**Kick-off: full flight simulator with motion platform**

A new pilot-training company has pilots booked and no simulator. We'll build it a full flight simulator: an enclosed twin-jet flight deck on a moving platform. The first unit must be training pilots as early as possible. We'll then build 12 a year.

**Crew.** Four seats: two pilots, instructor and observer. Crew and loose equipment weigh 600 kg.

**Motion, one direction at a time**
- Surge and sway ±900 mm, heave ±750 mm
- Roll and pitch ±20°, yaw ±25°
- 0.6 m/s, 15°/s and 0.6 g in heave
- Pilots mustn't feel a jerk when the motion reverses.

**Flight deck**
- The outside scene spans at least 130° and looks at least 20 m away to both pilots.
- Nothing blocks the windscreen within 15° of either pilot's straight ahead.
- The control column can hold 300 N at the wheel.

**Hall**
- Indoors, 10 m clear height, concrete floor. The door is 4 m by 4 m.
- The moving part is at most 8.5 m long and 7.5 m wide. The whole machine weighs at most 20 t.
- Crews board from a gallery 3.2 m above the floor. Its edge is 6.55 m behind the marked machine centre. We supply the way across.
- The building has 400 V, a computer room and a plant room next door.

**Safety and service**
- After a stop or a power cut, the cab returns level to its boarding position by itself within 15 s, and people can then get off.
- Guardrails follow EN ISO 14122-3, at least 1,100 mm high.
- It runs 16 hours a day. Wearing parts must be replaceable in the hall.

**Our shop.** We cut, form and weld sheet, plate and tube, and machine and grind. Outside suppliers cast, forge, mould plastics and composites, heat-treat, plate and assemble electronics.

---

**What the motion asks of the platform**

I estimate 12 t moving, crew included. Six directions are wanted, so a three-axis lift-and-tilt base is out.

| Choice | Options | Decision |
|---|---|---|
| Motion layout | Stacked slides and tilting frames; six legs | Legs: in a stack, each stage carries every stage above it |
| Drive | Electric screws; oil cylinders | Oil: stored pressure supplies the peaks and can also park the cab without power |
| Outside view | Screen at 3.25 m; curved mirror | Mirror: on a screen that near, pilots 1,040 mm apart see one point at bearings up to 18° apart |
| Mirror | Glass; stretched film | Film: 17 m² of 10 mm glass weighs about 420 kg, the film 1.2 kg |
| Way across | Fixed gangway; drawbridge | Drawbridge: a fixed gangway would stand in the cab's sweep |

**Six legs, sized by reach**

The lower joints stand in pairs 700 mm apart on a 2,400 mm radius. The upper pairs are 310 mm apart on 2,100 mm. The two legs of each floor pair run to different upper pairs.

A leg is 2,410 mm closed and has 1,520 mm of stroke. With all legs at mid-stroke the joint planes are 2,575 mm apart. The end cushions take 76 mm at the foot and 90 mm at the head, which leaves 2,486 to 3,840 mm for normal motion. The longest leg is 3,804 mm, at 750 mm of heave. The shortest is 2,594 mm, at 20° of pitch.

**Force and oil**

- Push: 14 MPa × 7,854 mm² = 110 kN. Pull on the rod side: 14 MPa × 4,006 mm² = 56 kN.
- I estimate 74 kN of push and 48 kN of pull in the worst combined poses, still to be tested. An 80 mm bore would push only 70 kN, so the bore is 100 mm.
- Buckling, treating the whole 3,930 mm as rod: a 70 mm rod with a 29 mm bore carries 153 kN. A 56 mm rod carries 60 kN, too little.
- At 600 mm/s a leg takes 283 L/min. After the servo valve's losses about 62 kN of push remains. Heave at 0.6 g from the lowest level position needs 12 t × 9.81 × 1.6 / (6 × 0.64) = 49 kN a leg.
- Six legs together take 1,700 L/min. Pumps in the plant room supply the mean flow, and six 20 L accumulators the peaks.

**Reversing without a jerk**

The piston has no contact seal. It rides on two PTFE guide bands, with five labyrinth grooves between them, and some leakage is accepted. The 70.00 mm rod runs in a 70.06 mm bronze bearing, centred by four oil pockets. A drain groove above them leaves the rod seal only return pressure.

**Joints that start near the middle of their swing**

At mid-stroke a leg leans 36° from upright. The lower gimbal is therefore tilted 30° toward it, which leaves about 6° of offset. Each gimbal has four 50 mm pins in taper roller bearings. At full push a pin carries 55 kN at 23.5 mm, about 106 MPa. One M24 bolt holds each yoke: 56 kN / 353 mm² = 159 MPa, or 470 MPa at the 166 kN that I estimate for a runaway stop. Grade 8.8 yields at 660 MPa, but the joint parts unless its preload exceeds that pull, so tightening and fatigue must be worked out.

**Stopping and getting off**

Without current, each leg's abort valve shuts off the servo valve and draws the leg in at 150 mm/s: 1,520 / 150 = 10 s. Two legs need 12.2 L on their rod sides. Each pedestal has its own reserve bottle, estimated to hold 13 L. The 0.8 L to spare must also cover leakage past pistons and rod bearings; if it can't, the bottle must grow.

The 3,650 mm drawbridge then lands on the cab's rear edge. It has its own battery, power pack and hand pump. I estimate 120 kg at 1.8 m, or 2.1 kN·m, against the actuator's 2.8 kN·m. A 6 m ladder is the second way out, and the deck never stands higher than 5.1 m when level.

**Scene, windscreen and controls**

Three projector heads light an acrylic screen above the flight deck, and the pilots see it in the mirror. The screen lies just inside the mirror's focus, so the scene appears about 29 m away. A 22 mbar vacuum draws the 0.05 mm film to a 3,250 mm radius. Its stress is 0.0022 × 3,250 / (2 × 0.05) = 72 MPa. Bars with 106 M6 screws clamp its edge.

Four windscreen facets put the nearest frame edge about 20° from a pilot's straight ahead. The column loader's 300 N·m at 910 mm gives 330 N at the wheel. Both columns stand on one 70 × 6 mm torque tube, which winds up about 0.2° under that torque.

**Pieces for twelve machines a year**

An early first unit and this volume favour cut, welded and machined pieces. Castings are kept for shapes that repeat.

| Family | Material | Process and what it asks |
|---|---|---|
| Yokes (144 a year), cradles (72) | Ductile iron | Sand casting, then milling; 1.5° draft, 4 to 5.5 mm of stock on machined faces |
| Gimbal crosses | C45 | Milling, with reamed pin seats |
| Gimbal pins | 16MnCr5 | Turning, case-hardening, grinding |
| Upper forks | S355 plate | Cutting and welding; bearing seats bored in line afterwards |
| Barrels | S355 honed tube | Sawing; ends ground square for the O-rings |
| Rods | 42CrMo4 tube | Sawing, drilling, grinding, chroming |
| Pistons | 42CrMo4 | Turning and grinding |
| Rod bearings | Phosphor bronze | Turning; pockets milled |
| Cylinder blocks, manifolds | C45, S355 | Milling, with straight drilled galleries |
| Floor, upper and cabin frames | S355 sections | Sawing and welding |
| Deck, skirt, cabin skins | 5052-H32 | Laser cutting and folding |
| Mirror bowl | 5052-H32, 3 mm | Seven identical pressed gores, welded airtight |
| Screen | Acrylic | Three hot-formed parts, cemented |
| Drawbridge stringers and rails | 6061-T6 | Sawing, bending, welding; rail feet bolted so that they keep their temper |

Valves, transducers, bearings, accumulators, control loaders, seats, displays, projectors and the air conditioner are bought.

**Hoses and cables**

Pressure, return, drain and reserve hoses loop from the floor frame to each leg. A box on the barrel gathers that leg's sensor and valve leads. Two bundles hang from the cab's rear to the wall, one for power and one for signals.

**Building it through a 4 m door**

1. Weld, anchor and pipe the floor frame.
2. Build the legs on the bench and pin them into their gimbals.
3. Weld the upper frame in the hall, bolt it to the upper joints and lay the deck.
4. Fit the flight deck, then the cabin, which passes the door end on at 2.9 by 3.6 m.
5. Weld up the bowl in the hall, fit its screen and film, and mount it.
6. Add railings, skirt and drawbridge.

For service, a gimbal pin has an M20 puller thread and comes out through its ear with the bearing. With their saddle caps off, the six main accumulators are unscrewed and lifted out.

**Check against the brief**

| Target | Verdict |
|---|---|
| 12 a year, the first early | Processes chosen for it; output to be tested. The first unit's date isn't shown: it needs the suppliers' delivery times |
| Four seats, 600 kg | Met; included in the 12 t |
| Travel in six directions | Leg lengths suffice, clear of the cushions; joint and hose clearance to be swept |
| 0.6 m/s, 15°/s | Within the legs' 600 mm/s, as 15°/s moves an upper joint at 0.2618 × 2,106 = 551 mm/s; how long the accumulators sustain it is to be tested |
| 0.6 g heave | 49 kN needed on average, 62 kN available; uneven sharing to be tested |
| No jerk on reversal | To be tested |
| 130° scene | Mirror spans about 150° from the seats; image fill to be tested |
| Scene 20 m away | 29 m by calculation; to be tested from both seats |
| Clear 15° ahead | Met to either side, about 20°; the view down over the sill is to be tested |
| 300 N at the wheel | 330 N before the columns' own weight, which uses up part of it when they lean back or the cab pitches: about 90 N·m at 30° in all, a miss. The loader must give 300 × 0.91 + 90 = 363 N·m; to be tested at full travel |
| 10 m height | 9.0 m level with all legs out; tilted poses to be swept |
| Concrete floor | 24 M30 resin anchors are drawn; their pull must be worked out, and the slab's thickness and strength asked of the buyer |
| 8.5 × 7.5 m | Met, 7.4 × 6.7 m |
| 20 t | 17 t estimated; to be weighed |
| 4 m door | Met with the floor frame, upper frame and bowl welded inside |
| Gallery | Reached, but the drawbridge's mount runs 170 mm back past the gallery's edge, which needs a recess. The way isn't level: crews step over the actuator's case, 88 mm above the gallery, and down 69 mm at the landing. The mount must move 250 mm toward the cab, on brackets, as its hoses loop that far back, with a shorter bridge and a railed, hinged ramp over gap and case. At the landing a ramp would strike the shut gate, so the bridge's floor must slope down to its nose there, between level toe boards |
| Parked in 15 s | About 10 s if the reserve outlasts the leakage; to be tested |
| Guardrails | Drawbridge 1,101 mm nominal, a margin that bending tolerance can use up: height and strength are to be tested. Its hoops stand 72 mm apart and end 191 mm short of the gate's posts, where the standard allows 75 to 120 mm, so they must be respaced. Missed elsewhere: roof rails reach 1,002 mm, step rails 987 mm; the deck leaves 633 mm open under its knee rail, without a toe board. The bridge's hoops must rise 20 mm; roof and steps need the deck's rail heights, with posts in place of the steps' upper lugs, as the hood ends 970 mm above the steps; all three need 150 mm toe boards, which leave 633 − 150 = 483 mm |
| 16 h a day, service in the hall | Life to be tested; access to the three reserve bottles is unsolved, as welded cover bearers cross above them; these must be bolted on instead |

**Weak spots I accept or must close**

- The pull margin is thin: 48 of 56 kN, and that only at rest. At 600 mm/s the servo valve's losses leave about 8 kN of pull, and 62 kN of push against the 74 kN. The leg speeds in those worst poses must be worked out; if the force left is too small, the valves must be larger.
- A runaway leg in the worst pose may raise its cushion to an estimated 624 bar. The barrel's bore yields at 355 × 1,100 / (√3 × 3,600) = 63 MPa, or 626 bar. Cooler or warmer oil could exceed that, so such a leg is stripped and inspected. The barrel must be of tempered 42CrMo4, like the rod: at 650 MPa it yields at 626 × 650 / 355 = 1,146 bar.
- A runaway stop at the closed end may push with an estimated 244 kN, or 122 kN a bearing before any thrust, which is the bearing's full static rating. A larger one must be chosen once the thrust is worked out; ears and caps grow with it, so the upper pairs, whose yokes now pass about 10 mm apart, must spread and the leg lengths be checked again.
- The film's creep at 72 MPa needs a long test.
- Each pilot's pedals share one pivoting bar, so they swing in an arc, 95 mm each way.
- The pumps, motion cabinet and image computers next door are still to be specified.

**Next**

The model below doesn't have these changes yet.

1. Barrels, gimbal bearings, guardrails and the boarding way hold up its release, as do the cushions' peaks with cold and hot oil, the leg forces at speed, yoke bolts, reserve oil and floor anchors, still to be worked out.
2. Column loader and cover bearers can follow, before the first unit is built.

design.py (build123d, millimetres) builds the pieces and their assembly, and ends with product, the parts list, where each made piece names the folder of its shop programs. Part 1 of 7:

FILE: design.py
"""Airliner full flight simulator on a hydraulic six-leg motion platform."""
import math
from collections import namedtuple
from functools import cache

from build123d import *


# ======================================================================== Main sizes and pose
LOWER_RADIUS, LOWER_PAIR, LOWER_HEIGHT = 2400, 700, 360  # lower gimbals: from the middle, apart in a pair, over the floor
UPPER_RADIUS, UPPER_PAIR = 2100, 310
DECK_HEIGHT = 1230  # over the upper gimbals
LEG_CLOSED, STROKE, FOOT_CUSHION, HEAD_CUSHION = 2410, 1520, 76, 90
BORE, ROD_D, PRESSURE_BAR = 100, 70, 140  # bore and pressure
SURGE, SWAY, RISE, YAW, PITCH, ROLL = 560, 40, 2240, 12.5, 6, 3  # rise: between the gimbal planes; pitch: nose up
MID_RISE = 2575  # with all legs at mid-stroke

S355, S235, C45, CRMO, CASE_STEEL = "structural steel S355", "mild steel S235", "steel C45", "alloy steel 42CrMo4", "case-hardening steel 16MnCr5"
IRON, BRONZE, SHEET_ALU, BAR_ALU, BRIDGE_ALU = "ductile iron", "phosphor bronze", "aluminium 5052-H32", "aluminium 6063-T6", "aluminium 6061-T6"
WHITE, GREY, DARK, BLACK, ZINC, BLACKENED = "white paint", "#c9cdd2 paint", "dark grey paint", "black paint", "zinc steel", "blackened steel"

X, Y, Z = Vector(1, 0, 0), Vector(0, 1, 0), Vector(0, 0, 1)
HERE, BOTH = Location(), (-1, 1)
STANDING = (Align.CENTER, Align.CENTER, Align.MIN)
PIECES = {}


# ======================================================================== Features that many pieces share
def sin(degrees):
    return math.sin(math.radians(degrees))


def cos(degrees):
    return math.cos(math.radians(degrees))


def tan(degrees):
    return math.tan(math.radians(degrees))


def angle(rise, run):
    return math.degrees(math.atan2(rise, run))


def frame(origin, x, z):
    return Plane(Vector(origin), x_dir=x, z_dir=z).location


def facing(origin, z):
    return Plane(Vector(origin), z_dir=z).location


def point(place, at=(0, 0, 0)):
    return (place * Pos(Vector(at))).position


def way(place, direction=Z):
    return (point(place, direction) - point(place)).normalized()


def each(outer, inner):
    return [a * b for a in outer for b in inner]


def grid(xs, ys, z=0):
    return [Pos(x, y, z) for x in xs for y in ys]


def title(make):
    return make.__name__.removeprefix("make_").replace("_", " ").capitalize()


def made(material, finish, **more):
    """Enters the piece below in the list of pieces, as made in the shop."""
    def enter(make):
        PIECES[title(make)] = {"folder": make.__name__.removeprefix("make_"), "material": material, "finish": finish, **more}
        return cache(make)
    return enter


def bought(name, finish=None, grams=None, **more):
    """Enters the piece below in the list of pieces, as bought."""
    def enter(make):
        PIECES[title(make)] = {key: value for key, value in dict(bought=name, finish=finish, grams=grams, **more).items() if value}
        return cache(make)
    return enter


def rectangle(x0, y0, x1, y1, r=0):
    return [(x0, y0, r), (x1, y0, r), (x1, y1, r), (x0, y1, r)]


def symmetric(half):
    """The whole outline from its half on one side of the X axis."""
    return [(x, -y, *r) for x, y, *r in reversed(half) if y] + list(half)


def outline(corners, plane=Plane.XY):
    """A sketch through corners (x, y) or (x, y, corner radius)."""
    with BuildSketch(plane) as sketch:
        with BuildLine():
            Polyline(*[corner[:2] for corner in corners], close=True)
        make_face()
        for x, y, r in [corner for corner in corners if corner[2:] and corner[2]]:
            fillet(sketch.vertices().sort_by_distance((x, y, 0))[0], r)
    return sketch.sketch


def block(x0, x1, y0, y1, z0, z1, r=0, mode=Mode.ADD):
    extrude(outline(rectangle(x0, y0, x1, y1, r), Plane.XY.offset(z0)), z1 - z0, dir=Z, mode=mode)


def boss(at, direction, d, length, mode=Mode.ADD):
    with Locations(facing(at, direction)):
        Cylinder(d / 2, length, align=STANDING, mode=mode)


def hexagon(at, direction, across, length, mode=Mode.ADD):
    r = across / 2 / cos(30)
    extrude(outline([(r * cos(a), r * sin(a)) for a in range(0, 360, 60)], Plane(facing(at, direction))), length, dir=direction, mode=mode)


def turn(profile, mode=Mode.ADD):
    """Revolves corners (radius, z) about Z."""
    revolve(outline(profile, Plane.XZ), Axis.Z, mode=mode)


Bore = namedtuple("Bore", "at way d depth pitch reamed", defaults=(0, False))  # with a pitch it is tapped, and drilled 3 pitches deeper
LEAD_IN = 0.5  # the chamfer at the mouth of every reamed or bored seat


def core_d(hole):
    return round(hole.d - hole.pitch, 1) if hole.pitch else hole.d


def drill(holes):
    sizes = {}
    for hole in holes:
        for size in [(hole.d, hole.depth, hole.reamed), (core_d(hole), hole.depth + 3 * hole.pitch, False)][:2 if hole.pitch else 1]:
            sizes.setdefault(size, []).append(facing(hole.at, hole.way))
    for (d, depth, reamed), places in sizes.items():
        with Locations(*places):
            Cylinder(d / 2, depth, align=STANDING, mode=Mode.SUBTRACT)
            if reamed:
                Cone(d / 2 + LEAD_IN, d / 2 - LEAD_IN, 2 * LEAD_IN, align=STANDING, mode=Mode.SUBTRACT)


def thread(male, d, pitch, start, end):
    return {"male": male, "d": d, "pitch": pitch, "from": list(start), "to": list(end)}


def threads(holes):
    return [thread(False, h.d, h.pitch, Vector(h.at), Vector(h.at) + h.way * h.depth) for h in holes if h.pitch]


def through(spots, d, thickness):
    return [Bore((x, y, thickness), -Z, d, thickness) for x, y in spots]


def plate(corners, thickness, holes=(), windows=(), flanges=None):
    """Sheet on z = 0. flanges: {edge: [(angle, length), ...]} folds the edges of an anticlockwise outline, with an inside radius of 1.5 thicknesses."""
    with BuildPart() as sheet:
        extrude(outline(corners), thickness, dir=Z)
        for window in windows:
            extrude(outline(window), thickness, dir=Z, mode=Mode.SUBTRACT)
        for edge, folds in (flanges or {}).items():
            a, b = Vector(corners[edge][:2]), Vector(corners[(edge + 1) % len(corners)][:2])
            at, radius = frame(a, (b - a).cross(Z), Z), 1.5 * thickness
            end = outline(rectangle(0, 0, (b - a).length, thickness), Plane.YZ)
            for fold, length in folds:
                centre = thickness + radius if fold > 0 else -radius
                revolve(at * end, Axis(point(at, Z * centre), way(at, -Y if fold > 0 else Y)), abs(fold))
                at = at * Pos(Z=centre) * Rot(Y=-fold) * Pos(Z=-centre)
                extrude(at * end, length, dir=way(at, X))
                at = at * Pos(X=length)
        drill(holes)
    return sheet.part


def box_section(w, h, wall):
    return {"type": "box", "w": w, "h": h, "wall": wall, "r": 2 * wall}


def tube_section(d, wall):
    return {"type": "tube", "d": d, "wall": wall}


def flat_section(w, h):
    return {"type": "rect", "w": w, "h": h}


def bar(section, length, holes=(), mitres=(0, 0)):
    """A sawn length along X, w across Y and h across Z. A mitre moves its end by tan(mitre) times y."""
    spare = 2 * section.get("w", section.get("d"))
    with BuildPart() as stock:
        with BuildSketch(Plane.YZ.offset(-spare)):
            if section["type"] == "box":
                RectangleRounded(section["w"], section["h"], section["r"])
                RectangleRounded(section["w"] - 2 * section["wall"], section["h"] - 2 * section["wall"], section["r"] - section["wall"], mode=Mode.SUBTRACT)
            elif section["type"] == "rect":
                Rectangle(section["w"], section["h"])
            else:
                Circle(section["d"] / 2)
                if section["type"] == "tube":
                    Circle(section["d"] / 2 - section["wall"], mode=Mode.SUBTRACT)
        extrude(amount=length + 2 * spare)
        split(bisect_by=Plane((0, 0, 0), z_dir=(1, -tan(mitres[0]), 0)))
        split(bisect_by=Plane((length, 0, 0), z_dir=(-1, tan(mitres[1]), 0)))
        drill(holes)
    return stock.part


def bent_tube(section, corners, radius):
    """Tube bent in the XY plane."""
    with BuildPart() as tube:
        with BuildLine() as path:
            FilletPolyline(*corners, radius=radius)
        with BuildSketch(Plane(Vector(corners[0]), x_dir=Z, z_dir=Vector(corners[1]) - Vector(corners[0]))):
            Circle(section["d"] / 2)
            Circle(section["d"] / 2 - section["wall"], mode=Mode.SUBTRACT)
        sweep(path=path.wire())
    return tube.part


# ======================================================================== Standard parts: screws are 8.8, and all threads that move with the platform are set with locking adhesive
Screws = namedtuple("Screws", "name standard d length places")  # each place is the middle of the bearing face; the shank points to its -z
SOCKET, HEX, BUTTON = "ISO4762", "ISO4017", "ISO7380"
PITCHES = {3: 0.5, 4: 0.7, 5: 0.8, 6: 1, 8: 1.25, 10: 1.5, 12: 1.75, 16: 2, 20: 2.5, 24: 3}
CLEARANCE = {3: 3.4, 4: 4.5, 5: 5.5, 6: 6.6, 8: 9, 10: 11, 12: 13.5, 16: 17.5, 20: 22, 24: 26}
HEADS = {  # across, high, key
    SOCKET: {3: (5.5, 3, 2.5), 4: (7, 4, 3), 5: (8.5, 5, 4), 6: (10, 6, 5), 8: (13, 8, 6), 10: (16, 10, 8), 12: (18, 12, 10), 16: (24, 16, 14), 20: (30, 20, 17)},
    HEX: {8: (13, 5.3, 0), 10: (16, 6.4, 0), 12: (18, 7.5, 0), 16: (24, 10, 0), 24: (36, 15, 0)},
    BUTTON: {5: (9.5, 2.75, 3), 6: (10.5, 3.3, 4), 8: (14, 4.4, 5)},
}
DOWEL_D, DOWEL_LENGTH = 10, 24
RIVET_NUTS = {6: (9, 15), 8: (11, 17)}  # hole, length
WELD_BOSS_D, WELD_BOSS_SEAT = 25.4, 25.5
GLAND_D, GLAND_PITCH = 16, 1.5


@cache
def screw(standard, d, length):
    across, high, key = HEADS[standard][d]
    with BuildPart() as part:
        boss((0, 0, 0), -Z, d, length)
        if standard == HEX:
            hexagon((0, 0, 0), Z, across, high)
        else:
            turn([(0, 0), (across / 2, 0), (across / 2, high / 4), (key * 0.7 if standard == BUTTON else across / 2, high), (0, high)])
            hexagon((0, 0, high), -Z, key, 0.55 * high, Mode.SUBTRACT)
    return part.part


def screw_holes(places, room, groups, size):
    """The holes that screws need in a piece which lies at places; room: two corners of a box round the piece."""
    holes = {}
    for place in places:
        back = place.inverse()
        for group in groups:
            for at in group.places:
                head, tip = point(back * at), point(back * at, -Z * group.length)
                if all(max(a, b) > low and min(a, b) < high for a, b, low, high in zip(head, tip, *room)):
                    holes[tuple(round(v, 1) for v in head)] = Bore(head, (tip - head).normalized(), size(group.d), group.length + 2)
    return list(holes.values())


def tapped(places, room, *groups):
    return screw_holes(places, room, groups, lambda d: d)


def clear(places, room, *groups):
    return screw_holes(places, room, groups, CLEARANCE.get)


def nut_seats(places, room, *groups):
    return screw_holes(places, room, groups, lambda d: RIVET_NUTS[d][0])


def screwed_bar(section, length, places, taps=(), nuts=(), passes=(), inside=(), bosses=(), holes=(), mitres=(0, 0)):
    """A sawn length with tapped holes for the screws of taps, seats for the rivet nuts of nuts and the welded bosses of bosses, and clearance holes for those of passes. The heads of those inside go through one wall and bear on the other."""
    room = (0, -section["w"] / 2, -section["h"] / 2), (length, section["w"] / 2, section["h"] / 2)
    ways_in = [Bore(hole.at, -hole.way, 1.5 * hole.d + 3, section["h"]) for hole in tapped(places, room, *inside)]
    boss_seats = [hole._replace(d=WELD_BOSS_SEAT, depth=hole.depth + section["h"]) for hole in tapped(places, room, *bosses)]
    return bar(section, length, [*tapped(places, room, *taps), *clear(places, room, *passes, *inside), *nut_seats(places, room, *nuts), *ways_in, *boss_seats, *holes], mitres)


def screwed_plate(corners, thickness, places, taps=(), nuts=(), passes=(), holes=(), windows=(), flanges=None, reach=0):
    """A plate with holes as in screwed_bar; reach: how far flanges with holes stand out."""
    xs, ys = [c[0] for c in corners], [c[1] for c in corners]
    room = (min(xs) - reach, min(ys) - reach, 0), (max(xs) + reach, max(ys) + reach, thickness + reach)
    return plate(corners, thickness, [*tapped(places, room, *taps), *nut_seats(places, room, *nuts), *clear(places, room, *passes), *holes], windows, flanges)


def o_ring(bore, cord):
    with BuildPart() as ring:
        Torus((bore + cord) / 2, cord / 2)
    return ring.part


def rivet_nut(d):
    """Knurled, with a flush head. Drawn as a plain sleeve, without the bulge behind the wall"""
    with BuildPart() as nut:
        turn(rectangle(d / 2, -RIVET_NUTS[d][1], RIVET_NUTS[d][0] / 2, 0))
    return nut.part


@bought("rivet nut M6, 9 x 15, steel", ZINC, 4, material=ZINC, threads=[thread(False, 6, PITCHES[6], (0, 0, -6), (0, 0, -15))])
def make_small_rivet_nut():
    return rivet_nut(6)


@bought("rivet nut M8, 11 x 17, steel", ZINC, 6, material=ZINC, threads=[thread(False, 8, PITCHES[8], (0, 0, -7), (0, 0, -17))])
def make_rivet_nut():
    return rivet_nut(8)


def dowel():
    with BuildPart() as pin:
        boss((0, 0, 0), Z, DOWEL_D, DOWEL_LENGTH)
        chamfer(pin.edges().filter_by(GeomType.CIRCLE), 1)
    return pin.part


# ======================================================================== Skeleton
CRADLE_TILT = 30  # of the lower gimbal's first pivot, down toward the leg
CORNERS = [Rot(Z=a) for a in (0, 120, 240)]  # pedestals
SIDES = [Rot(Z=a) for a in (60, 180, 300)]  # sides of the floor frame, and corners of the upper frame


def platform_pose(surge, sway, rise, yaw, pitch, roll):
    return Pos(surge, sway, LOWER_HEIGHT + rise) * Rot(Z=yaw) * Rot(Y=-pitch) * Rot(X=roll)


PLATFORM = platform_pose(SURGE, SWAY, RISE, YAW, PITCH, ROLL)
CAB = PLATFORM * Pos(Z=DECK_HEIGHT)  # x forward, y to port, z = 0 on the deck
HANDS = [-1, 1] * 3  # on which side of its pedestal each leg stands
LOWER_POINTS = [point(CORNERS[k // 2], (LOWER_RADIUS, hand * LOWER_PAIR / 2, LOWER_HEIGHT)) for k, hand in enumerate(HANDS)]
LEG_SIDES = [SIDES[(k - 1) // 2] for k in range(6)]
UPPER_POINTS = [point(side, (UPPER_RADIUS, -hand * UPPER_PAIR / 2, 0)) for side, hand in zip(LEG_SIDES, HANDS)]
Leg = namedtuple("Leg", "length cradle lower_cross barrel rod upper_yoke upper_cross")


def leg_lengths(pose):
    return [(point(pose, upper) - lower).length for lower, upper in zip(LOWER_POINTS, UPPER_POINTS)]


def leg_places(k):
    """Where the links of a leg lie. Barrel and rod pieces are drawn closed, z from the lower gimbal along the leg, x along the yoke's pins toward the middle of the base."""
    lower, upper = LOWER_POINTS[k], point(PLATFORM, UPPER_POINTS[k])
    along, heading = upper - lower, UPPER_POINTS[k] + Z * LOWER_HEIGHT - lower
    cradle = frame(lower, heading, Z)
    first, last = way(cradle * Rot(Y=CRADLE_TILT), X), way(PLATFORM * LEG_SIDES[k], X)
    second, third = along.cross(first), along.cross(last)
    barrel = frame(lower, second * HANDS[k], along)
    return Leg(along.length, cradle, frame(lower, first, first.cross(second)), barrel, barrel * Pos(Z=along.length - LEG_CLOSED),
               frame(upper, third, -along), frame(upper, last, last.cross(third)))


LEGS = [leg_places(k) for k in range(6)]
BARRELS, RODS = [leg.barrel for leg in LEGS], [leg.rod for leg in LEGS]
YOKES = [place for leg in LEGS for place in (leg.barrel, leg.upper_yoke)]

# ======================================================================== Gimbals: bearings, pins and seals
PIN_D, BEARING_OD, BEARING_WIDTH, CUP_WIDTH = 50, 85, 26, 20  # taper roller bearing 33110, static rating 122 kN
COLLAR_D, COLLAR, PIN_DEPTH, SEAL_WIDTH = 62, 10.5, 45, 7
CROSS_SIDE, SHORT_ARM, LONG_ARM, CROSS_FILLET = 80, 87, 147, 15
ARM_GAP, EAR, EAR_RADIUS = 3, 36, 62
CAP_FACE, CAP, CAP_CIRCLE = ARM_GAP + EAR, 10, 105  # the cap's seat, from the end of the cross's arm
EAR_IN, EAR_OUT = SHORT_ARM + ARM_GAP, SHORT_ARM + CAP_FACE
THROAT, YOKE_FACE, YOKE_RECESS, YOKE_DOWEL = 144, 190, 6, 52
LUG, LUG_RADIUS, LUG_IN, LUG_BEVEL = 70, 90, LONG_ARM + ARM_GAP, 45  # the bevel lets the leg lie down over the front lug
CRADLE_DROP, CRADLE_BED, CRADLE_FLANGE, CRADLE_WIDTH, CRADLE_HEEL = 200, 44, 36, 276, 318
DRAFT, STOCK, SOLE_STOCK = 1.5, 4, 5.5  # of the castings, which are of EN-GJS-600-3


def arm_ends(cross, direction, arm):
    return [cross * frame(direction * s * arm, Z, direction * s) for s in BOTH]


# Eight to a leg: two each in the cradle, the lower yoke, the upper yoke and the cheeks
SEATS = [end for leg, side in zip(LEGS, LEG_SIDES)
         for fork, arm in ((leg.cradle * Rot(Y=CRADLE_TILT), LONG_ARM), (leg.barrel, SHORT_ARM), (leg.upper_yoke, SHORT_ARM), (frame(point(leg.upper_cross), way(PLATFORM * side, X), way(PLATFORM)), SHORT_ARM))
         for end in arm_ends(fork, X, arm)]
CAP_SPOTS = [(CAP_CIRCLE / 2 * cos(a), CAP_CIRCLE / 2 * sin(a)) for a in range(30, 360, 60)]
CAP_SCREWS = Screws("Cap screw", HEX, 8, 25, [Pos(x, y, CAP_FACE + CAP) for x, y in CAP_SPOTS])
YOKE_BOLTS = Screws("Yoke bolt", HEX, 24, 65, [facing((0, 0, THROAT + 2), -Z)])
CRADLE_SCREWS = Screws("Cradle screw", SOCKET, 20, 60, grid((-195, -75, 45), (-116, 116), CRADLE_FLANGE - CRADLE_DROP))


def bearing_seat(end):
    """The seat of a bearing and its seal, H7, and the threads for the cap, at the end of a cross's arm."""
    inward = way(end, -Z)
    return [Bore(point(end, Z * CAP_FACE), inward, BEARING_OD, EAR + 1, reamed=True), *[Bore(point(end, (x, y, CAP_FACE)), inward, 8, 18, PITCHES[8]) for x, y in CAP_SPOTS]]


def cross_holes(arm):
    return [Bore(point(end), way(end, -Z), PIN_D, PIN_DEPTH + 2, reamed=True) for end in arm_ends(HERE, X, arm) + arm_ends(HERE, Y, SHORT_ARM)]


def cross(arm):
    half = CROSS_SIDE / 2
    with BuildPart() as part:
        extrude(outline(symmetric([(arm, half), (half, half, CROSS_FILLET), (half, SHORT_ARM), (-half, SHORT_ARM), (-half, half, CROSS_FILLET), (-arm, half)])), half, both=True)
        drill(cross_holes(arm))
    return part.part


@made(C45, BLACKENED)
def make_lower_cross():
    return cross(LONG_ARM)


@made(C45, BLACKENED)
def make_upper_cross():
    return cross(SHORT_ARM)


PIN_PRESS_D, PIN_JOURNAL_D, PIN_VENT = PIN_D + 0.07, PIN_D + 0.03, 12  # t6 in the cross, n6 in the bearing
PIN_TOP = COLLAR + BEARING_WIDTH
PULLER_THREAD = Bore((0, 0, PIN_TOP), -Z, 20, 24, PITCHES[20])


@made(CASE_STEEL, "ground steel")
def make_trunnion_pin():
    """A puller in its thread draws it out through the ear, with the bearing on it."""
    shank, journal, top = PIN_PRESS_D / 2, PIN_JOURNAL_D / 2, PIN_TOP
    with BuildPart() as pin:
        turn([(PIN_VENT / 2, -PIN_DEPTH), (shank - 1, -PIN_DEPTH), (shank, 3 - PIN_DEPTH), (shank, 0), (COLLAR_D / 2, 0), (COLLAR_D / 2, COLLAR - 2), (COLLAR_D / 2 - 1, COLLAR),
              (journal, COLLAR), (journal, top - 1), (journal - 1, top), (PIN_VENT / 2, top)])
        drill([PULLER_THREAD])
    return pin.part


CAP_SPIGOT_D, CAP_HOLLOW, SHIM = BEARING_OD - 0.06, 75, 0.5
CAP_BACK = COLLAR + BEARING_WIDTH + SHIM
CAP_HOLES = [*[Bore((x, y, CAP_FACE + CAP), -Z, CLEARANCE[8], CAP) for x, y in CAP_SPOTS], Bore((0, 0, CAP_FACE + CAP), -Z, 6, CAP, PITCHES[6])]


@made(C45, ZINC)
def make_bearing_cap():
    """Its spigot bears on the outer ring through a shim, which is picked to set the preload."""
    back, top = CAP_BACK, CAP_FACE + CAP
    with BuildPart() as cap:
        turn([(0, CAP_FACE), (CAP_HOLLOW / 2, CAP_FACE), (CAP_HOLLOW / 2, back), (CAP_SPIGOT_D / 2 - 0.5, back), (CAP_SPIGOT_D / 2, back + 0.5), (CAP_SPIGOT_D / 2, CAP_FACE),
              (EAR_RADIUS, CAP_FACE), (EAR_RADIUS, top - 1), (EAR_RADIUS - 1, top), (0, top)])
        drill(CAP_HOLES)
    return cap.part


def drafted(corners, width):
    """A side view, drawn out both ways from the parting at y = 0."""
    with BuildPart() as body:
        extrude(outline(corners, Plane.XZ), width / 2, both=True, taper=DRAFT)
    return body.part


@cache
def yoke_casting():
    out, top, tip = EAR_OUT + STOCK, YOKE_FACE + STOCK, -EAR_RADIUS - 10
    side_view = [(EAR_IN, tip), (out, tip), (out, THROAT), (EAR_IN - 4, top), (4 - EAR_IN, top), (-out, THROAT), (-out, tip), (-EAR_IN, tip), (-EAR_IN, THROAT, 15), (EAR_IN, THROAT, 15)]
    fork = drafted(side_view, 2 * EAR_RADIUS + 10)
    with BuildPart() as casting:
        with BuildSketch(Plane.YZ):
            SlotCenterPoint((0, top), (0, 0), 2 * EAR_RADIUS)
        extrude(amount=out + 10, both=True)
        add(fork, mode=Mode.INTERSECT)
    return casting.part


YOKE_HOLES = [*[hole for end in arm_ends(HERE, X, SHORT_ARM) for hole in bearing_seat(end)], Bore((0, 0, YOKE_FACE), -Z, ROD_D + 0.1, YOKE_RECESS), Bore((0, 0, YOKE_FACE), -Z, CLEARANCE[24], YOKE_FACE - THROAT + 1),
              Bore((YOKE_DOWEL, 0, YOKE_FACE), -Z, DOWEL_D + 0.2, 15), Bore((0, 0, THROAT - 1), Z, 50, 3)]


@made(IRON, DARK)
def make_yoke():
    casting = yoke_casting()
    with BuildPart() as yoke:
        add(casting)
        block(-EAR_OUT, EAR_OUT, -100, 100, -100, YOKE_FACE, mode=Mode.INTERSECT)
        drill(YOKE_HOLES)
    return yoke.part


def on_pivot(along, up):
    """A point of the cradle's side view, measured along its pivot and square to it."""
    return along * cos(CRADLE_TILT) + up * sin(CRADLE_TILT), up * cos(CRADLE_TILT) - along * sin(CRADLE_TILT)


@cache
def cradle_casting():
    out, tip, bed, sole = LUG_IN + LUG, LUG_RADIUS + 10, CRADLE_BED - CRADLE_DROP, -CRADLE_DROP - SOLE_STOCK
    foot = lambda along, z: ((along + z * sin(CRADLE_TILT)) / cos(CRADLE_TILT), z)
    heel = (out - CRADLE_HEEL * cos(CRADLE_TILT)) / sin(CRADLE_TILT)
    fork = drafted([(-CRADLE_HEEL, sole), foot(out, sole), on_pivot(out, tip), on_pivot(LUG_IN + LUG_BEVEL, tip), on_pivot(LUG_IN, tip - LUG_BEVEL), (*foot(LUG_IN, bed), 15), (*foot(-LUG_IN, bed), 15),
                    on_pivot(-LUG_IN, tip), on_pivot(-out, tip), (-CRADLE_HEEL, heel)], 2 * LUG_RADIUS + 10)
    flange = drafted(rectangle(-230, sole, 80, CRADLE_FLANGE - CRADLE_DROP + 5), CRADLE_WIDTH)
    with BuildPart() as casting:
        with BuildSketch(Plane(Rot(Y=CRADLE_TILT) * Plane.YZ.location)):
            SlotCenterPoint((0, -CRADLE_HEEL), (0, 0), 2 * LUG_RADIUS)
        extrude(amount=out + 10, both=True)
        add(fork, mode=Mode.INTERSECT)
        add(flange)
    return casting.part


CRADLE_HOLES = [*[hole for end in arm_ends(Rot(Y=CRADLE_TILT), X, LONG_ARM) for hole in (Bore(point(end, Z * (ARM_GAP + LUG)), way(end, -Z), 2 * EAR_RADIUS + 6, LUG - EAR), *bearing_seat(end))],
                *[hole for at in CRADLE_SCREWS.places for hole in (Bore(point(at, Z * 4), -Z, 36, 4), Bore(point(at), -Z, CLEARANCE[20], CRADLE_FLANGE))]]


@made(IRON, WHITE)
def make_cradle():
    casting = cradle_casting()
    with BuildPart() as cradle:
        add(casting)
        split(bisect_by=Plane.XY.offset(-CRADLE_DROP))
        drill(CRADLE_HOLES)
    return cradle.part


CHEEK_TOP, CHEEK_LEAN = 172, 30
JOINT_PLATE = (500, 400, 40)
JOINT_TOP = CHEEK_TOP + JOINT_PLATE[2]
UPPER_JOINTS = [side * frame((UPPER_RADIUS, 0, -DECK_HEIGHT), -Y, Z) for side in SIDES]  # on the cab; y points outward
CHEEKS = [HERE, Rot(Z=180)]
CHEEK_MIDDLE, GUSSET, GUSSET_X, GUSSET_REACH, GUSSET_FOOT = EAR_IN + EAR / 2, 20, 115, 65, 70
GUSSETS = each(CHEEKS, [frame((s * GUSSET_X - GUSSET / 2, EAR_OUT, 0), Y, X) for s in BOTH])
PAD_DOWEL_SPOTS = [(s * 210, 0) for s in BOTH]
JOINT_BOLT_SPOTS = [(x, y) for x in (-180, -60, 60, 180) for y in (-170, 170)]
JOINT_BOLTS = Screws("Joint bolt", HEX, 24, 65, [facing((x, y, CHEEK_TOP), -Z) for x, y in JOINT_BOLT_SPOTS])
CHEEK_HOLES = [hole for s in BOTH for hole in bearing_seat(frame((s * UPPER_PAIR / 2, SHORT_ARM, 0), Z, Y))]


def cheek_blank(thickness=EAR, top=CHEEK_TOP):
    """Two arms that lean together, each in line with its leg."""
    with BuildPart() as blank:
        with BuildSketch(Plane.XZ.offset(-EAR_IN)) as arms:
            for s in BOTH:
                SlotCenterPoint((s * (UPPER_PAIR / 2 - CHEEK_TOP * tan(CHEEK_LEAN)), CHEEK_TOP), (s * UPPER_PAIR / 2, 0), 2 * EAR_RADIUS)
            with Locations((0, top)):
                Rectangle(2 * UPPER_PAIR, 2 * UPPER_PAIR, align=(Align.CENTER, Align.MIN), mode=Mode.SUBTRACT)
            fillet(arms.vertices().sort_by(lambda v: abs(v.X))[0], 15)
        extrude(amount=thickness, dir=Y)
    return blank.part


@made(S355, GREY)
def make_cheek():
    """Two cheeks, four gussets and the joint plate are welded into a fork, whose seats are then bored in line."""
    blank = cheek_blank()
    with BuildPart() as cheek:
        add(blank)
        drill(CHEEK_HOLES)
    return cheek.part


@made(S355, GREY)
def make_cheek_gusset():
    return plate([(0, GUSSET_FOOT), (15, GUSSET_FOOT), (GUSSET_REACH, CHEEK_TOP - 15), (GUSSET_REACH, CHEEK_TOP), (15, CHEEK_TOP), (0, CHEEK_TOP - 15)], GUSSET)


JOINT_OUTLINE = rectangle(-JOINT_PLATE[0] / 2, -JOINT_PLATE[1] / 2, JOINT_PLATE[0] / 2, JOINT_PLATE[1] / 2, 30)
JOINT_PLATE_HOLES = through(JOINT_BOLT_SPOTS, CLEARANCE[24], JOINT_PLATE[2])
PAD_DOWEL_SEATS = [Bore((x, y, JOINT_PLATE[2]), -Z, DOWEL_D, JOINT_PLATE[2], reamed=True) for x, y in PAD_DOWEL_SPOTS]


@made(S355, GREY)
def make_joint_plate():
    return plate(JOINT_OUTLINE, JOINT_PLATE[2], JOINT_PLATE_HOLES + PAD_DOWEL_SEATS)


BEARING = "taper roller bearing 33110, 50 x 85 x 26"
RACE_RADIUS, RACE_ANGLE, BEARING_PLACE = 35, 15, facing((0, 0, COLLAR + BEARING_WIDTH), -Z)


@bought(BEARING, "ground steel", 190, material="bearing steel 100Cr6")
def make_bearing_outer_ring():
    with BuildPart() as ring:
        turn([(RACE_RADIUS, 0), (BEARING_OD / 2, 0), (BEARING_OD / 2, CUP_WIDTH), (RACE_RADIUS + CUP_WIDTH * tan(RACE_ANGLE), CUP_WIDTH)])
    return ring.part


@bought(BEARING, "ground steel", 390, material="bearing steel 100Cr6")
def make_bearing_inner_ring():
    """With the rollers drawn as one cone"""
    rollers = [(RACE_RADIUS - 0.04 + z * tan(RACE_ANGLE), z) for z in (3, CUP_WIDTH)]
    with BuildPart() as ring:
        turn([(PIN_D / 2, 0), (29, 0), (29, 4), *rollers, (34, CUP_WIDTH + 2), (34, BEARING_WIDTH), (PIN_D / 2, BEARING_WIDTH)])
    return ring.part


@bought("rotary shaft seal 62 x 85 x 7, type A, nbr", "black rubber", 40, material="rubber NBR")
def make_lip_seal():
    r, out = COLLAR_D / 2, BEARING_OD / 2
    with BuildPart() as seal:
        turn([(r + 2, 0), (out, 0), (out, SEAL_WIDTH), (out - 2.8, SEAL_WIDTH), (out - 2.8, 2.8), (r + 3.5, 2.8), (r + 3.5, SEAL_WIDTH - 0.5), (r + 2.3, SEAL_WIDTH - 0.5), (r, 4.5)])
    return seal.part


@bought("bearing shim ring 75 x 85 x 0.5", "ground steel", 5, material="steel")
def make_bearing_shim():
    with BuildPart() as shim:
        turn(rectangle(CAP_HOLLOW / 2, 0, CAP_SPIGOT_D / 2, SHIM))
    return shim.part


GREASE_NIPPLE_D = 6  # thread, major diameter
GREASE_NIPPLE_DEEP = 5.5  # length of the thread
GREASE_NIPPLE_AF = 7  # hexagon, across flats
GREASE_NIPPLE_BODY = 3  # height of the hexagon
GREASE_NIPPLE_ANGLE = 0  # the head's lean from the thread's axis
GREASE_NIPPLE_Z = 3  # height at which the head's axis leaves the thread's
GREASE_NIPPLE_OUT = 0  # along the head's axis to its foot
GREASE_NIPPLE_HEAD = 6.5  # diameter of the head's bead, which the coupler grips


def make_grease_nipple_nipple():
    lean = math.radians(GREASE_NIPPLE_ANGLE)
    along = (math.sin(lean), 0, math.cos(lean))
    with BuildPart() as nipple:
        Cylinder(GREASE_NIPPLE_D / 2, GREASE_NIPPLE_DEEP, align=(Align.CENTER, Align.CENTER, Align.MAX))
        chamfer(nipple.edges().group_by(Axis.Z)[0], 0.6)
        with BuildSketch():
            RegularPolygon(GREASE_NIPPLE_AF / 2, 6, major_radius=False, rotation=30)  # a flat faces +x
        extrude(amount=GREASE_NIPPLE_BODY)
        with BuildSketch(Plane(origin=(0, 0, GREASE_NIPPLE_Z), x_dir=(along[2], 0, -along[0]), z_dir=(0, -1, 0))):  # half the head
            f = GREASE_NIPPLE_OUT
            Polygon((0, 0), (3, 0), (3, f), (2.45, f + 1.4), (2.45, f + 2.8), (GREASE_NIPPLE_HEAD / 2, f + 3.8), (GREASE_NIPPLE_HEAD / 2, f + 4.9), (1.6, f + 7.5), (0, f + 7.5), align=None)
        revolve(axis=Axis((0, 0, GREASE_NIPPLE_Z), along))
        with Locations(Plane(origin=(0, 0, GREASE_NIPPLE_Z), x_dir=(along[2], 0, -along[0]), z_dir=along).offset(GREASE_NIPPLE_OUT + 7.5)):
            Cylinder(1, 1, mode=Mode.SUBTRACT)
            with Locations((0, 0, -0.9)):
                Sphere(0.9)  # the ball that closes it
        with Locations((0, 0, -GREASE_NIPPLE_DEEP)):
            Cylinder(1.25, GREASE_NIPPLE_DEEP + GREASE_NIPPLE_Z, align=(Align.CENTER, Align.CENTER, Align.MIN), mode=Mode.SUBTRACT)
    return nipple.part


@bought("grease nipple M6, DIN 71412 A, straight", ZINC, 3.1, material=ZINC, threads=[thread(True, GREASE_NIPPLE_D, 1, (0, 0, -GREASE_NIPPLE_DEEP), (0, 0, 0))])
def make_grease_nipple():
    return make_grease_nipple_nipple()


@bought("ISO2338 10x24")
def make_yoke_dowel():
    return dowel()


@bought("ISO2338 10x24")
def make_pad_dowel():
    return dowel()


# ======================================================================== Servo cylinder: its inside
BLOCK, BARREL_OD, RECESS, TIE_D, TIE_OFFSET = 140, 120, 10, 16, 52
BARREL_FOOT, PISTON_LENGTH, PILOT, PILOT_D = 340, 88, 6, BORE - 0.06  # a pilot on each block centres the barrel by its honed bore
PISTON_FOOT = BARREL_FOOT + PILOT
BARREL_TOP = PISTON_FOOT + PISTON_LENGTH + STROKE + PILOT
BEARING_FOOT = BARREL_TOP + 90
BEARING_TOP = BEARING_FOOT + 110
RETAINER, TIE_DEPTH = 20, 26
TIE_FOOT, TIE_TOP = BARREL_FOOT + RECESS - TIE_DEPTH, BEARING_TOP + RETAINER + 20
TIE_SPOTS = [(x * TIE_OFFSET, y * TIE_OFFSET) for x in BOTH for y in BOTH]
SPEAR_BORE, SLEEVE_BORE, SENSOR_FLOOR = 48, 72, 238  # the two cushion bores, and the position transducer's seat
HEAD_CHAMBER_D, HEAD_CHAMBER = 80, 35  # beyond the upper cushion: it leads the oil round the rod, to the port and the bearing's orifices
GALLERY, PORT_D, PORT_PITCH, PORT_DEPTH, PORT_STUD, STUD_BORE = 22, 33, 2, 22, 18, 20  # threaded oil ports M33 x 2 to ISO 9974-1
FOOT_PORT, HEAD_PORT, DRAIN_PORT = 272, BEARING_FOOT - 18, BEARING_FOOT + 76
PIPE_X, DRAIN_Y, PIPE, DRAIN_TUBE, SOCKET_DEPTH = 102, 100, tube_section(30, 4), tube_section(18, 1.5), 20
ROD_FOOT, PLUG_TOP, PLUG_COLLAR = PISTON_FOOT + PISTON_LENGTH + HEAD_CUSHION, LEG_CLOSED - YOKE_FACE + YOKE_RECESS, 35
ROD_TOP, ROD_BORE, STUD_D, STUD_PITCH, STUD, NECK_D, NECK = PLUG_TOP - PLUG_COLLAR, 29, 36, 2, 52, 33.5, 6
ROD_SEAT, ROD_SPIGOT_D, ROD_SPIGOT = 40, 39.98, 12  # a ground spigot centres piston and plug in each end of the rod
BARREL_GROOVE = (101.5, 111.5, 2.7)  # inside, outside, deep: for an O-ring 104 x 3.5
PORT_GROOVE = (32, 2.3)  # for an O-ring 26 x 3
BARREL_RECESS, BUSH_D = BARREL_OD + 4, BARREL_OD - 0.06


def sealed_recess(z, inward, d):
    """A recess with its floor at z."""
    inner, outer, depth = BARREL_GROOVE
    boss((0, 0, z), Z * -inward, d, RECESS, Mode.SUBTRACT)
    turn(rectangle(inner / 2, z, outer / 2, z + inward * depth), Mode.SUBTRACT)


def barrel_seat(z, inward):
    r, tip = PILOT_D / 2, z - inward * PILOT
    sealed_recess(z, inward, BARREL_RECESS)
    turn([(0, z), (r, z), (r, tip + inward * LEAD_IN), (r - LEAD_IN, tip), (0, tip)])


VALVE_PORTS, VALVE_SCREW_Y, VALVE_SCREW_Z = 25.4, 42.85, 36.5  # valve face to ISO 10372-06-05
VALVE_Z, VALVE_FACE, MANIFOLD_FOOT, MANIFOLD_TOP = FOOT_PORT + VALVE_PORTS, 150, 220, 385
ABORT_VALVE, VALVE_FLANGE = 45, 20
VALVE_SPOTS = [(y * VALVE_SCREW_Y, VALVE_Z + z * VALVE_SCREW_Z) for y in BOTH for z in BOTH]
VALVE_PORT_SPOTS = [(VALVE_PORTS * cos(a), VALVE_Z + VALVE_PORTS * sin(a)) for a in range(0, 360, 90)]
MANIFOLD_SPOTS = [(y, z) for y in (-25, 25) for z in (236, 330)]
PORT_BLOCK_FACE, PORT_BLOCK_FOOT, PORT_BLOCK_WIDTH, PORT_BLOCK_SPOTS = 130, HEAD_PORT - 47, 90, [(y, HEAD_PORT) for y in (-30, 30)]
MANIFOLD_SCREWS = Screws("Manifold screw", SOCKET, 10, 80, [facing((VALVE_FACE - 14, y, z), X) for y, z in MANIFOLD_SPOTS] + [facing((PORT_BLOCK_FACE, y, z), X) for y, z in PORT_BLOCK_SPOTS])
VALVE_SCREWS = Screws("Valve screw", SOCKET, 10, 80, [facing((VALVE_FACE + ABORT_VALVE + VALVE_FLANGE, y, z), X) for y, z in VALVE_SPOTS])
GAUGE_PORTS = [facing((0, -BLOCK / 2, z), -Y) for z in (FOOT_PORT + 4, HEAD_PORT)]
SENSOR_SOCKET, SENSOR_SCREW = facing((0, -BLOCK / 2, SENSOR_FLOOR + 6), -Y), facing((0, SPEAR_BORE / 2 + 20, SENSOR_FLOOR + 8), Y)


def gauge_port(at):
    return [Bore(point(at), Y, 14, 16, 1.5), Bore(point(at), Y, 8, BLOCK / 2 - 20)]


BASE_BLOCK_HOLES = [
    Bore((0, 0, YOKE_FACE - YOKE_RECESS + 1), Z, 24, 33, PITCHES[24]), Bore((YOKE_DOWEL, 0, YOKE_FACE), Z, DOWEL_D, DOWEL_LENGTH / 2, reamed=True),
    Bore((0, 0, PISTON_FOOT), -Z, SPEAR_BORE, PISTON_FOOT - SENSOR_FLOOR, reamed=True), *[Bore((x, y, BARREL_FOOT + RECESS), -Z, TIE_D, TIE_DEPTH + 4, PITCHES[TIE_D]) for x, y in TIE_SPOTS],
    Bore((BLOCK / 2, 0, FOOT_PORT), -X, GALLERY, BLOCK / 2 - 15), *[Bore((BLOCK / 2, y, z), -X, 10, 18, PITCHES[10]) for y, z in MANIFOLD_SPOTS],
    *gauge_port(GAUGE_PORTS[0]), *gauge_port(SENSOR_SOCKET),
    Bore((0, BLOCK / 2, point(SENSOR_SCREW).Z), -Y, 11, BLOCK / 2 - point(SENSOR_SCREW).Y), Bore(point(SENSOR_SCREW), -Y, 8, 24, PITCHES[8])]


@made(C45, GREY, threads=threads(BASE_BLOCK_HOLES))
def make_base_block():
    with BuildPart() as part:
        block(-BLOCK / 2, BLOCK / 2, -BLOCK / 2, BLOCK / 2, YOKE_FACE, BARREL_FOOT + RECESS)
        boss((0, 0, YOKE_FACE), -Z, ROD_D - 0.1, YOKE_RECESS - 1)
        barrel_seat(BARREL_FOOT, -1)
        drill(BASE_BLOCK_HOLES)
    return part.part


HEAD_BLOCK_HOLES = [
    Bore((0, 0, BARREL_TOP - PILOT), Z, SLEEVE_BORE, BEARING_FOOT - HEAD_CHAMBER - BARREL_TOP + PILOT, reamed=True), Bore((0, 0, BEARING_FOOT), -Z, HEAD_CHAMBER_D, HEAD_CHAMBER),
    *[Bore((x, y, BEARING_FOOT + RECESS), -Z, CLEARANCE[TIE_D], BEARING_FOOT - BARREL_TOP + 2 * RECESS) for x, y in TIE_SPOTS],
    Bore((BLOCK / 2, 0, HEAD_PORT), -X, GALLERY, BLOCK / 2 - 30), *[Bore((BLOCK / 2, y, z), -X, 10, 23, PITCHES[10]) for y, z in PORT_BLOCK_SPOTS], *gauge_port(GAUGE_PORTS[1])]


@made(C45, GREY)
def make_head_block():
    with BuildPart() as part:
        block(-BLOCK / 2, BLOCK / 2, -BLOCK / 2, BLOCK / 2, BARREL_TOP - RECESS, BEARING_FOOT + RECESS)
        barrel_seat(BARREL_TOP, 1)
        sealed_recess(BEARING_FOOT, -1, BARREL_OD)
        drill(HEAD_BLOCK_HOLES)
    return part.part


BARREL = tube_section(BARREL_OD, (BARREL_OD - BORE) / 2)  # cylinder tube to EN 10305-1, sold honed to H8


@made(S355, GREY)
def make_barrel():
    """Both ends are ground square to the bore, for the O-rings."""
    return bar(BARREL, BARREL_TOP - BARREL_FOOT)


TIE_THREAD = 45


@made(CRMO, GREY, threads=[thread(True, TIE_D, PITCHES[TIE_D], (x, 0, 0), (x + TIE_THREAD, 0, 0)) for x in (0, TIE_TOP - TIE_FOOT - TIE_THREAD)])
def make_tie_rod():
    return bar({"type": "round", "d": TIE_D}, TIE_TOP - TIE_FOOT)


@bought("ISO4032 M16")
def make_tie_nut():
    with BuildPart() as nut:
        hexagon((0, 0, 0), Z, 24, 14.8)
        boss((0, 0, 0), Z, TIE_D, 14.8, Mode.SUBTRACT)
    return nut.part


PISTON_D, SPEAR_D, SLEEVE_NECK, PISTON_BORE, SPEAR_TIP, CROWN = BORE - 0.16, SPEAR_BORE - 0.3, 54, 16, PISTON_FOOT - FOOT_CUSHION, ROD_FOOT - HEAD_CUSHION
LABYRINTH, GROOVE = [PISTON_FOOT + 23 + 10 * k for k in range(5)], 2
BAND_SEAT, BAND_GROOVE, BAND, BAND_LAND = 97, 9.7, 9.5, 5
BAND_Z = (PISTON_FOOT + BAND_LAND, PISTON_FOOT + PISTON_LENGTH - BAND_LAND - BAND_GROOVE)
MAGNET_THREAD = Bore((0, 0, SPEAR_TIP), Z, 30, 42, 1.5)
PISTON_HOLLOW = Bore((0, 0, SPEAR_TIP), Z, 26, 200)
PISTON_SPANNER = [Bore((s * 38, 0, PISTON_FOOT), Z, 10, 8) for s in BOTH]
SPEAR_NOSE, TAPER, TAPER_DROP = 2, 70, 0.1  # the spear closes its bore gradually


def rod_stud(shoulder, s):
    """Spigot and threaded stud, from the shoulder that meets the rod's end; s: the way that they point along z."""
    spigot, stud = ROD_SPIGOT_D / 2, STUD_D / 2
    return [(r, shoulder + s * z) for r, z in ((spigot, 0), (spigot, ROD_SPIGOT - LEAD_IN), (spigot - LEAD_IN, ROD_SPIGOT), (stud, ROD_SPIGOT), (stud, STUD - 1.5), (stud - 1.5, STUD))]


PISTON_BELOW = [(SPEAR_D / 2 - TAPER_DROP - SPEAR_NOSE / 2, SPEAR_TIP), (SPEAR_D / 2 - TAPER_DROP, SPEAR_TIP + SPEAR_NOSE), (SPEAR_D / 2, SPEAR_TIP + TAPER), (SPEAR_D / 2, PISTON_FOOT),
                (PISTON_D / 2 - 1, PISTON_FOOT), (PISTON_D / 2, PISTON_FOOT + 1)]
PISTON_ABOVE = [(PISTON_D / 2, CROWN - 1), (PISTON_D / 2 - 1, CROWN), (SLEEVE_NECK / 2, CROWN), (SLEEVE_NECK / 2, ROD_FOOT), *rod_stud(ROD_FOOT, 1)]
PISTON_NECK, PLUG_NECK = ROD_FOOT + ROD_SPIGOT, ROD_TOP - ROD_SPIGOT - NECK


@made(CRMO, "ground steel", threads=[thread(True, STUD_D, STUD_PITCH, (0, 0, PISTON_NECK + NECK), (0, 0, ROD_FOOT + STUD)), *threads([MAGNET_THREAD])])
def make_piston():
    """Of bar sold tempered. It rides on two guide bands, and the labyrinth grooves between them seal it; the spear below is one end cushion, and the neck above carries the other."""
    with BuildPart() as piston:
        turn([(PISTON_BORE / 2, SPEAR_TIP), *PISTON_BELOW, *PISTON_ABOVE, (PISTON_BORE / 2, ROD_FOOT + STUD)])
        for z in LABYRINTH:
            turn(rectangle(BORE / 2 - GROOVE, z, BORE / 2, z + GROOVE), Mode.SUBTRACT)
        for z in BAND_Z:
            turn(rectangle(BAND_SEAT / 2, z, BORE / 2, z + BAND_GROOVE), Mode.SUBTRACT)
        turn(rectangle(NECK_D / 2, PISTON_NECK, STUD_D / 2, PISTON_NECK + NECK), Mode.SUBTRACT)
        drill([PISTON_HOLLOW, MAGNET_THREAD, *PISTON_SPANNER])
    return piston.part


SLEEVE_FLOAT = 0.4
SLEEVE_D, SLEEVE_IN, SLEEVE_TOP = SLEEVE_BORE - 0.12, SLEEVE_NECK + 2 * SLEEVE_FLOAT, ROD_FOOT - SLEEVE_FLOAT
SLEEVE_NOSE, SLEEVE_TAPER, SLEEVE_DROP, SLEEVE_FOOT, SLEEVE_FOOT_D = 3, 30, 0.1, 10, 68
SLEEVE_LAND = [(SLEEVE_D / 2, CROWN + SLEEVE_FOOT), (SLEEVE_D / 2 - SLEEVE_DROP, CROWN + SLEEVE_FOOT + SLEEVE_TAPER), (SLEEVE_D / 2 - SLEEVE_DROP, SLEEVE_TOP - SLEEVE_NOSE)]
SLEEVE_OUTSIDE = [(SLEEVE_FOOT_D / 2, CROWN), (SLEEVE_FOOT_D / 2, CROWN + SLEEVE_FOOT), *SLEEVE_LAND, (SLEEVE_D / 2 - 1.5, SLEEVE_TOP)]
SLEEVE_HOLES = [Bore(out * SLEEVE_FOOT_D / 2 + Z * (CROWN + SLEEVE_FOOT / 2), -out, 5.5, 9) for out in [Vector(cos(a), sin(a)) for a in range(30, 360, 60)]]


@made(IRON, "ground steel")
def make_cushion_sleeve():
    """It floats between piston and rod, and so finds the head block's bore. Going in, it seals on the rod's end, and its gap, which narrows toward the end, brakes a runaway leg.
    Coming out, it drops back and lets the oil in through its bore and holes."""
    with BuildPart() as sleeve:
        turn([(SLEEVE_IN / 2, CROWN), *SLEEVE_OUTSIDE, (SLEEVE_IN / 2, SLEEVE_TOP)])
        drill(SLEEVE_HOLES)
    return sleeve.part


@bought("guide band, tape 9.5 x 1.5 of bronze-filled ptfe, cut to length for a bore of 100", "#7a5c3a plastic", 14, material="PTFE", flexible=True)
def make_guide_band():
    with BuildPart() as band:
        turn(rectangle(BAND_SEAT / 2, 0, BORE / 2 - 0.02, BAND))
        block(0, BORE, -1.5, 1.5, 0, BAND, mode=Mode.SUBTRACT)
    return band.part


ROD_GROUND_D, ROD_SEAT_DRILL, ROD_MOUTH = ROD_D - 0.04, ROD_SEAT - 0.5, 43  # the mouth leads the O-ring in
ROD_TUBE_D = 71  # tube sold tempered, peeled to h11 and straightened to 0.3 a metre: 0.5 a side is ground off it, and the threads' cores are drilled from its wall
ROD_HOLES = [hole for z, inward in ((ROD_FOOT, Z), (ROD_TOP, -Z)) for hole in (Bore((0, 0, z), inward, STUD_D, STUD + 5, STUD_PITCH), Bore((0, 0, z), inward, ROD_SEAT, ROD_SPIGOT + NECK))]

@made(CRMO, "chrome", threads=threads(ROD_HOLES))
def make_piston_rod():
    """Hollow, for the position transducer. Its ends and their seats are ground true to the outside."""
    with BuildPart() as rod:
        turn(rectangle(ROD_BORE / 2, ROD_FOOT, ROD_GROUND_D / 2, ROD_TOP))
        drill(ROD_HOLES)
        for tap, seat in zip(ROD_HOLES[::2], ROD_HOLES[1::2]):
            with Locations(facing(Vector(seat.at) + seat.way * seat.depth, seat.way)):
                Cone(ROD_SEAT_DRILL / 2, ROD_SEAT_DRILL / 2 - 5, 3, align=STANDING, mode=Mode.SUBTRACT)
            with Locations(facing(Vector(tap.at) + tap.way * (tap.depth + 3 * tap.pitch), tap.way)):
                Cone(core_d(tap) / 2, core_d(tap) / 2 - 5, 3, align=STANDING, mode=Mode.SUBTRACT)
            with Locations(facing(seat.at, seat.way)):
                Cone(ROD_MOUTH / 2, ROD_MOUTH / 2 - 3, 3, align=STANDING, mode=Mode.SUBTRACT)
    return rod.part


PLUG_THREAD, PLUG_D = Bore((0, 0, PLUG_TOP), -Z, 24, 33, PITCHES[24]), ROD_D - 0.1
PLUG_SPANNER = [Bore((s * 24, 0, PLUG_TOP), -Z, 8, 8) for s in BOTH]
PLUG_STUD = [*reversed(rod_stud(ROD_TOP, -1)), (PLUG_D / 2, ROD_TOP)]
PLUG_NOSE = [(PLUG_D / 2, PLUG_TOP - 3), (PLUG_D / 2 - 1, PLUG_TOP)]  # leads the seals on


@made(C45, BLACKENED, threads=[thread(True, STUD_D, STUD_PITCH, (0, 0, ROD_TOP - STUD), (0, 0, PLUG_NECK)), *threads([PLUG_THREAD])])
def make_rod_plug():
    with BuildPart() as plug:
        turn([(0, ROD_TOP - STUD), *PLUG_STUD, *PLUG_NOSE, (0, PLUG_TOP)])
        turn(rectangle(NECK_D / 2, PLUG_NECK, STUD_D / 2, PLUG_NECK + NECK), Mode.SUBTRACT)
        drill([PLUG_THREAD, *PLUG_SPANNER])
    return plug.part


ROD_SEAL_OD, ROD_SEAL_ROOM, WIPER_OD, WIPER = 85, 11, 80, 7
BUSH_BORE = ROD_D + 0.06  # over the rod's chrome, for an oil film of 0.03
POCKET_FOOT, POCKET_LENGTH, POCKET_CUTTER, POCKET_OFFSET, POCKET_ANGLES = BEARING_FOOT + 18, 50, 50, 15, range(45, 360, 90)  # the short land between pockets and drain groove matches the orifices
DRAIN_GROOVE = (78, 6)
JET_SPOTS = [Vector(38.5 * cos(a), 38.5 * sin(a), BEARING_FOOT) for a in POCKET_ANGLES]
JETS = [hole for at in JET_SPOTS for hole in (Bore(at, Z, 4, 7, PITCHES[4]), Bore(at, Z, 2, POCKET_FOOT - BEARING_FOOT + 1))]
DRAIN_FACE = BARREL_OD / 2 - 2
DRAIN_HOLES = [Bore((0, BARREL_OD / 2, DRAIN_PORT), -Y, 28, 2), Bore((0, DRAIN_FACE, DRAIN_PORT), -Y, 18, 13, 1.5), Bore((0, DRAIN_FACE, DRAIN_PORT), -Y, 5, 22)]


@made(BRONZE, "bronze")
def make_rod_bearing():
    """Four pockets, fed through orifices from the rod side, centre the rod; the groove above them drains, so that the seal bears only the return line's pressure."""
    with BuildPart() as bearing:
        turn([(BUSH_BORE / 2, BEARING_FOOT), (BUSH_D / 2, BEARING_FOOT), (BUSH_D / 2, BEARING_TOP), (ROD_SEAL_OD / 2, BEARING_TOP), (ROD_SEAL_OD / 2, BEARING_TOP - ROD_SEAL_ROOM), (BUSH_BORE / 2, BEARING_TOP - ROD_SEAL_ROOM)])
        boss((0, 0, DRAIN_PORT - DRAIN_GROOVE[1] / 2), Z, *DRAIN_GROOVE, Mode.SUBTRACT)
        for a in POCKET_ANGLES:
            boss((POCKET_OFFSET * cos(a), POCKET_OFFSET * sin(a), POCKET_FOOT), Z, POCKET_CUTTER, POCKET_LENGTH, Mode.SUBTRACT)
        drill(JETS + DRAIN_HOLES)
    return bearing.part


@bought("orifice plug M4 x 5, bore 0.3", "brass", 0.4, material="brass C360", threads=[thread(True, 4, PITCHES[4], (0, 0, -5), (0, 0, 0))])
def make_orifice():
    with BuildPart() as orifice:
        turn(rectangle(0.15, -5, 2, 0))
        hexagon((0, 0, 0), -Z, 2, 2, Mode.SUBTRACT)
    return orifice.part


RETAINER_HOLES = [Bore((0, 0, RETAINER), -Z, ROD_D + 1, RETAINER), Bore((0, 0, RETAINER), -Z, WIPER_OD, WIPER, reamed=True), *through(TIE_SPOTS, TIE_D + 0.5, RETAINER)]


@made(C45, GREY)
def make_retainer():
    return plate(rectangle(-BLOCK / 2, -BLOCK / 2, BLOCK / 2, BLOCK / 2), RETAINER, RETAINER_HOLES)


Flange = namedtuple("Flange", "bore pitch size thickness hose tail")
SMALL_FLANGE_PITCH = (30.2, 58.7)  # DN 32 to ISO 6162-1, 280 bar
ELBOW_FLANGE, PIPE_FLANGE = Flange(25, SMALL_FLANGE_PITCH, (56, 78), 62, 52, 100), Flange(26, SMALL_FLANGE_PITCH, (64, 79), 22, 46, 41)
FLANGE = Flange(50, (77.8, 42.9), (102, 90), 16, 66, 130)  # DN 51 to ISO 6162-1, 210 bar
MAIN_FLANGE = Flange(76, (106.4, 61.9), (135, 130), 22, 92, 170)  # DN 76 to ISO 6162-1


def flange_spots(flange):
    return [(x * flange.pitch[0] / 2, y * flange.pitch[1] / 2) for x in BOTH for y in BOTH]


ELBOW_SCREWS, STANDPIPE_SCREWS, FLANGE_SCREWS, MAIN_FLANGE_SCREWS = [Screws(name, SOCKET, d, length, [Pos(x, y, flange.thickness) for x, y in flange_spots(flange)]) for name, d, length, flange in (
    ("Elbow screw", 10, 80, ELBOW_FLANGE), ("Standpipe screw", 10, 40, PIPE_FLANGE), ("Flange screw", 12, 35, FLANGE), ("Main flange screw", 16, 45, MAIN_FLANGE))]


def flange_port(at, flange, screws, depth):
    return [Bore(point(at), way(at, -Z), flange.bore, depth), *[Bore(point(at, spot), way(at, -Z), screws.d, screws.length - flange.thickness + 4, PITCHES[screws.d]) for spot in flange_spots(flange)]]


HOSE_X, ELBOW_HEIGHT = (BLOCK / 2 + VALVE_FACE) / 2, 34
LEG_ELBOWS = [frame((HOSE_X, s * BLOCK / 2, VALVE_Z), Z, Y * s) for s in BOTH]
MANIFOLD_HOLES = [
    *[Bore((VALVE_FACE, y, z), -X, 16, VALVE_FACE - PIPE_X + 4) for y, z in VALVE_PORT_SPOTS], *[Bore((VALVE_FACE, y, z), -X, 10, 18, PITCHES[10]) for y, z in VALVE_SPOTS],
    *[Bore((VALVE_FACE, y, z), -X, d, depth) for y, z in MANIFOLD_SPOTS for d, depth in ((18, 14), (CLEARANCE[10], VALVE_FACE - BLOCK / 2))],
    Bore((BLOCK / 2, 0, FOOT_PORT), X, *PORT_GROOVE), Bore((BLOCK / 2, 0, FOOT_PORT), X, GALLERY, PIPE_X - BLOCK / 2),
    *[hole for at in LEG_ELBOWS for hole in flange_port(at, ELBOW_FLANGE, ELBOW_SCREWS, 50)],
    Bore((PIPE_X, 0, MANIFOLD_TOP), -Z, PIPE["d"] + 0.15, SOCKET_DEPTH, reamed=True), Bore((PIPE_X, 0, MANIFOLD_TOP), -Z, GALLERY, 66)]


@made(S355, GREY)
def make_manifold():
    with BuildPart() as manifold:
        block(BLOCK / 2, VALVE_FACE, -BLOCK / 2, BLOCK / 2, MANIFOLD_FOOT, MANIFOLD_TOP)
        drill(MANIFOLD_HOLES)
    return manifold.part


PORT_BLOCK_HOLES = [Bore((BLOCK / 2, 0, HEAD_PORT), X, *PORT_GROOVE), Bore((BLOCK / 2, 0, HEAD_PORT), X, GALLERY, 44), *[Bore((BLOCK / 2, y, z), X, CLEARANCE[10], PORT_BLOCK_FACE - BLOCK / 2) for y, z in PORT_BLOCK_SPOTS],
                    Bore((PIPE_X, 0, PORT_BLOCK_FOOT), Z, PIPE["d"] + 0.15, SOCKET_DEPTH, reamed=True), Bore((PIPE_X, 0, PORT_BLOCK_FOOT), Z, GALLERY - 2, HEAD_PORT - PORT_BLOCK_FOOT)]


@made(S355, GREY)
def make_port_block():
    with BuildPart() as part:
        block(BLOCK / 2, PORT_BLOCK_FACE, -PORT_BLOCK_WIDTH / 2, PORT_BLOCK_WIDTH / 2, PORT_BLOCK_FOOT, BEARING_FOOT + RECESS)
        drill(PORT_BLOCK_HOLES)
    return part.part


@made(S355, GREY)
def make_transfer_pipe():
    return bar(PIPE, PORT_BLOCK_FOOT - MANIFOLD_TOP + 2 * SOCKET_DEPTH)


DRAIN_FOOT, DRAIN_TOP = 660, DRAIN_PORT - 20


@made(S235, ZINC)
def make_drain_tube():
    return bar(DRAIN_TUBE, DRAIN_TOP - DRAIN_FOOT)


STRAP, STRAP_HALF, STRAP_Z = 12, 74, (500, 894, 1450)
LEG_BOX = frame((0, -STRAP_HALF, STRAP_Z[1] + STRAP / 2), X, -Y)  # y runs up the leg
BOX_SIZE, BOX_WALL, BOX_LID, BOX_FIXING = (120, 160, 52), 3, 4, (-20, 20)
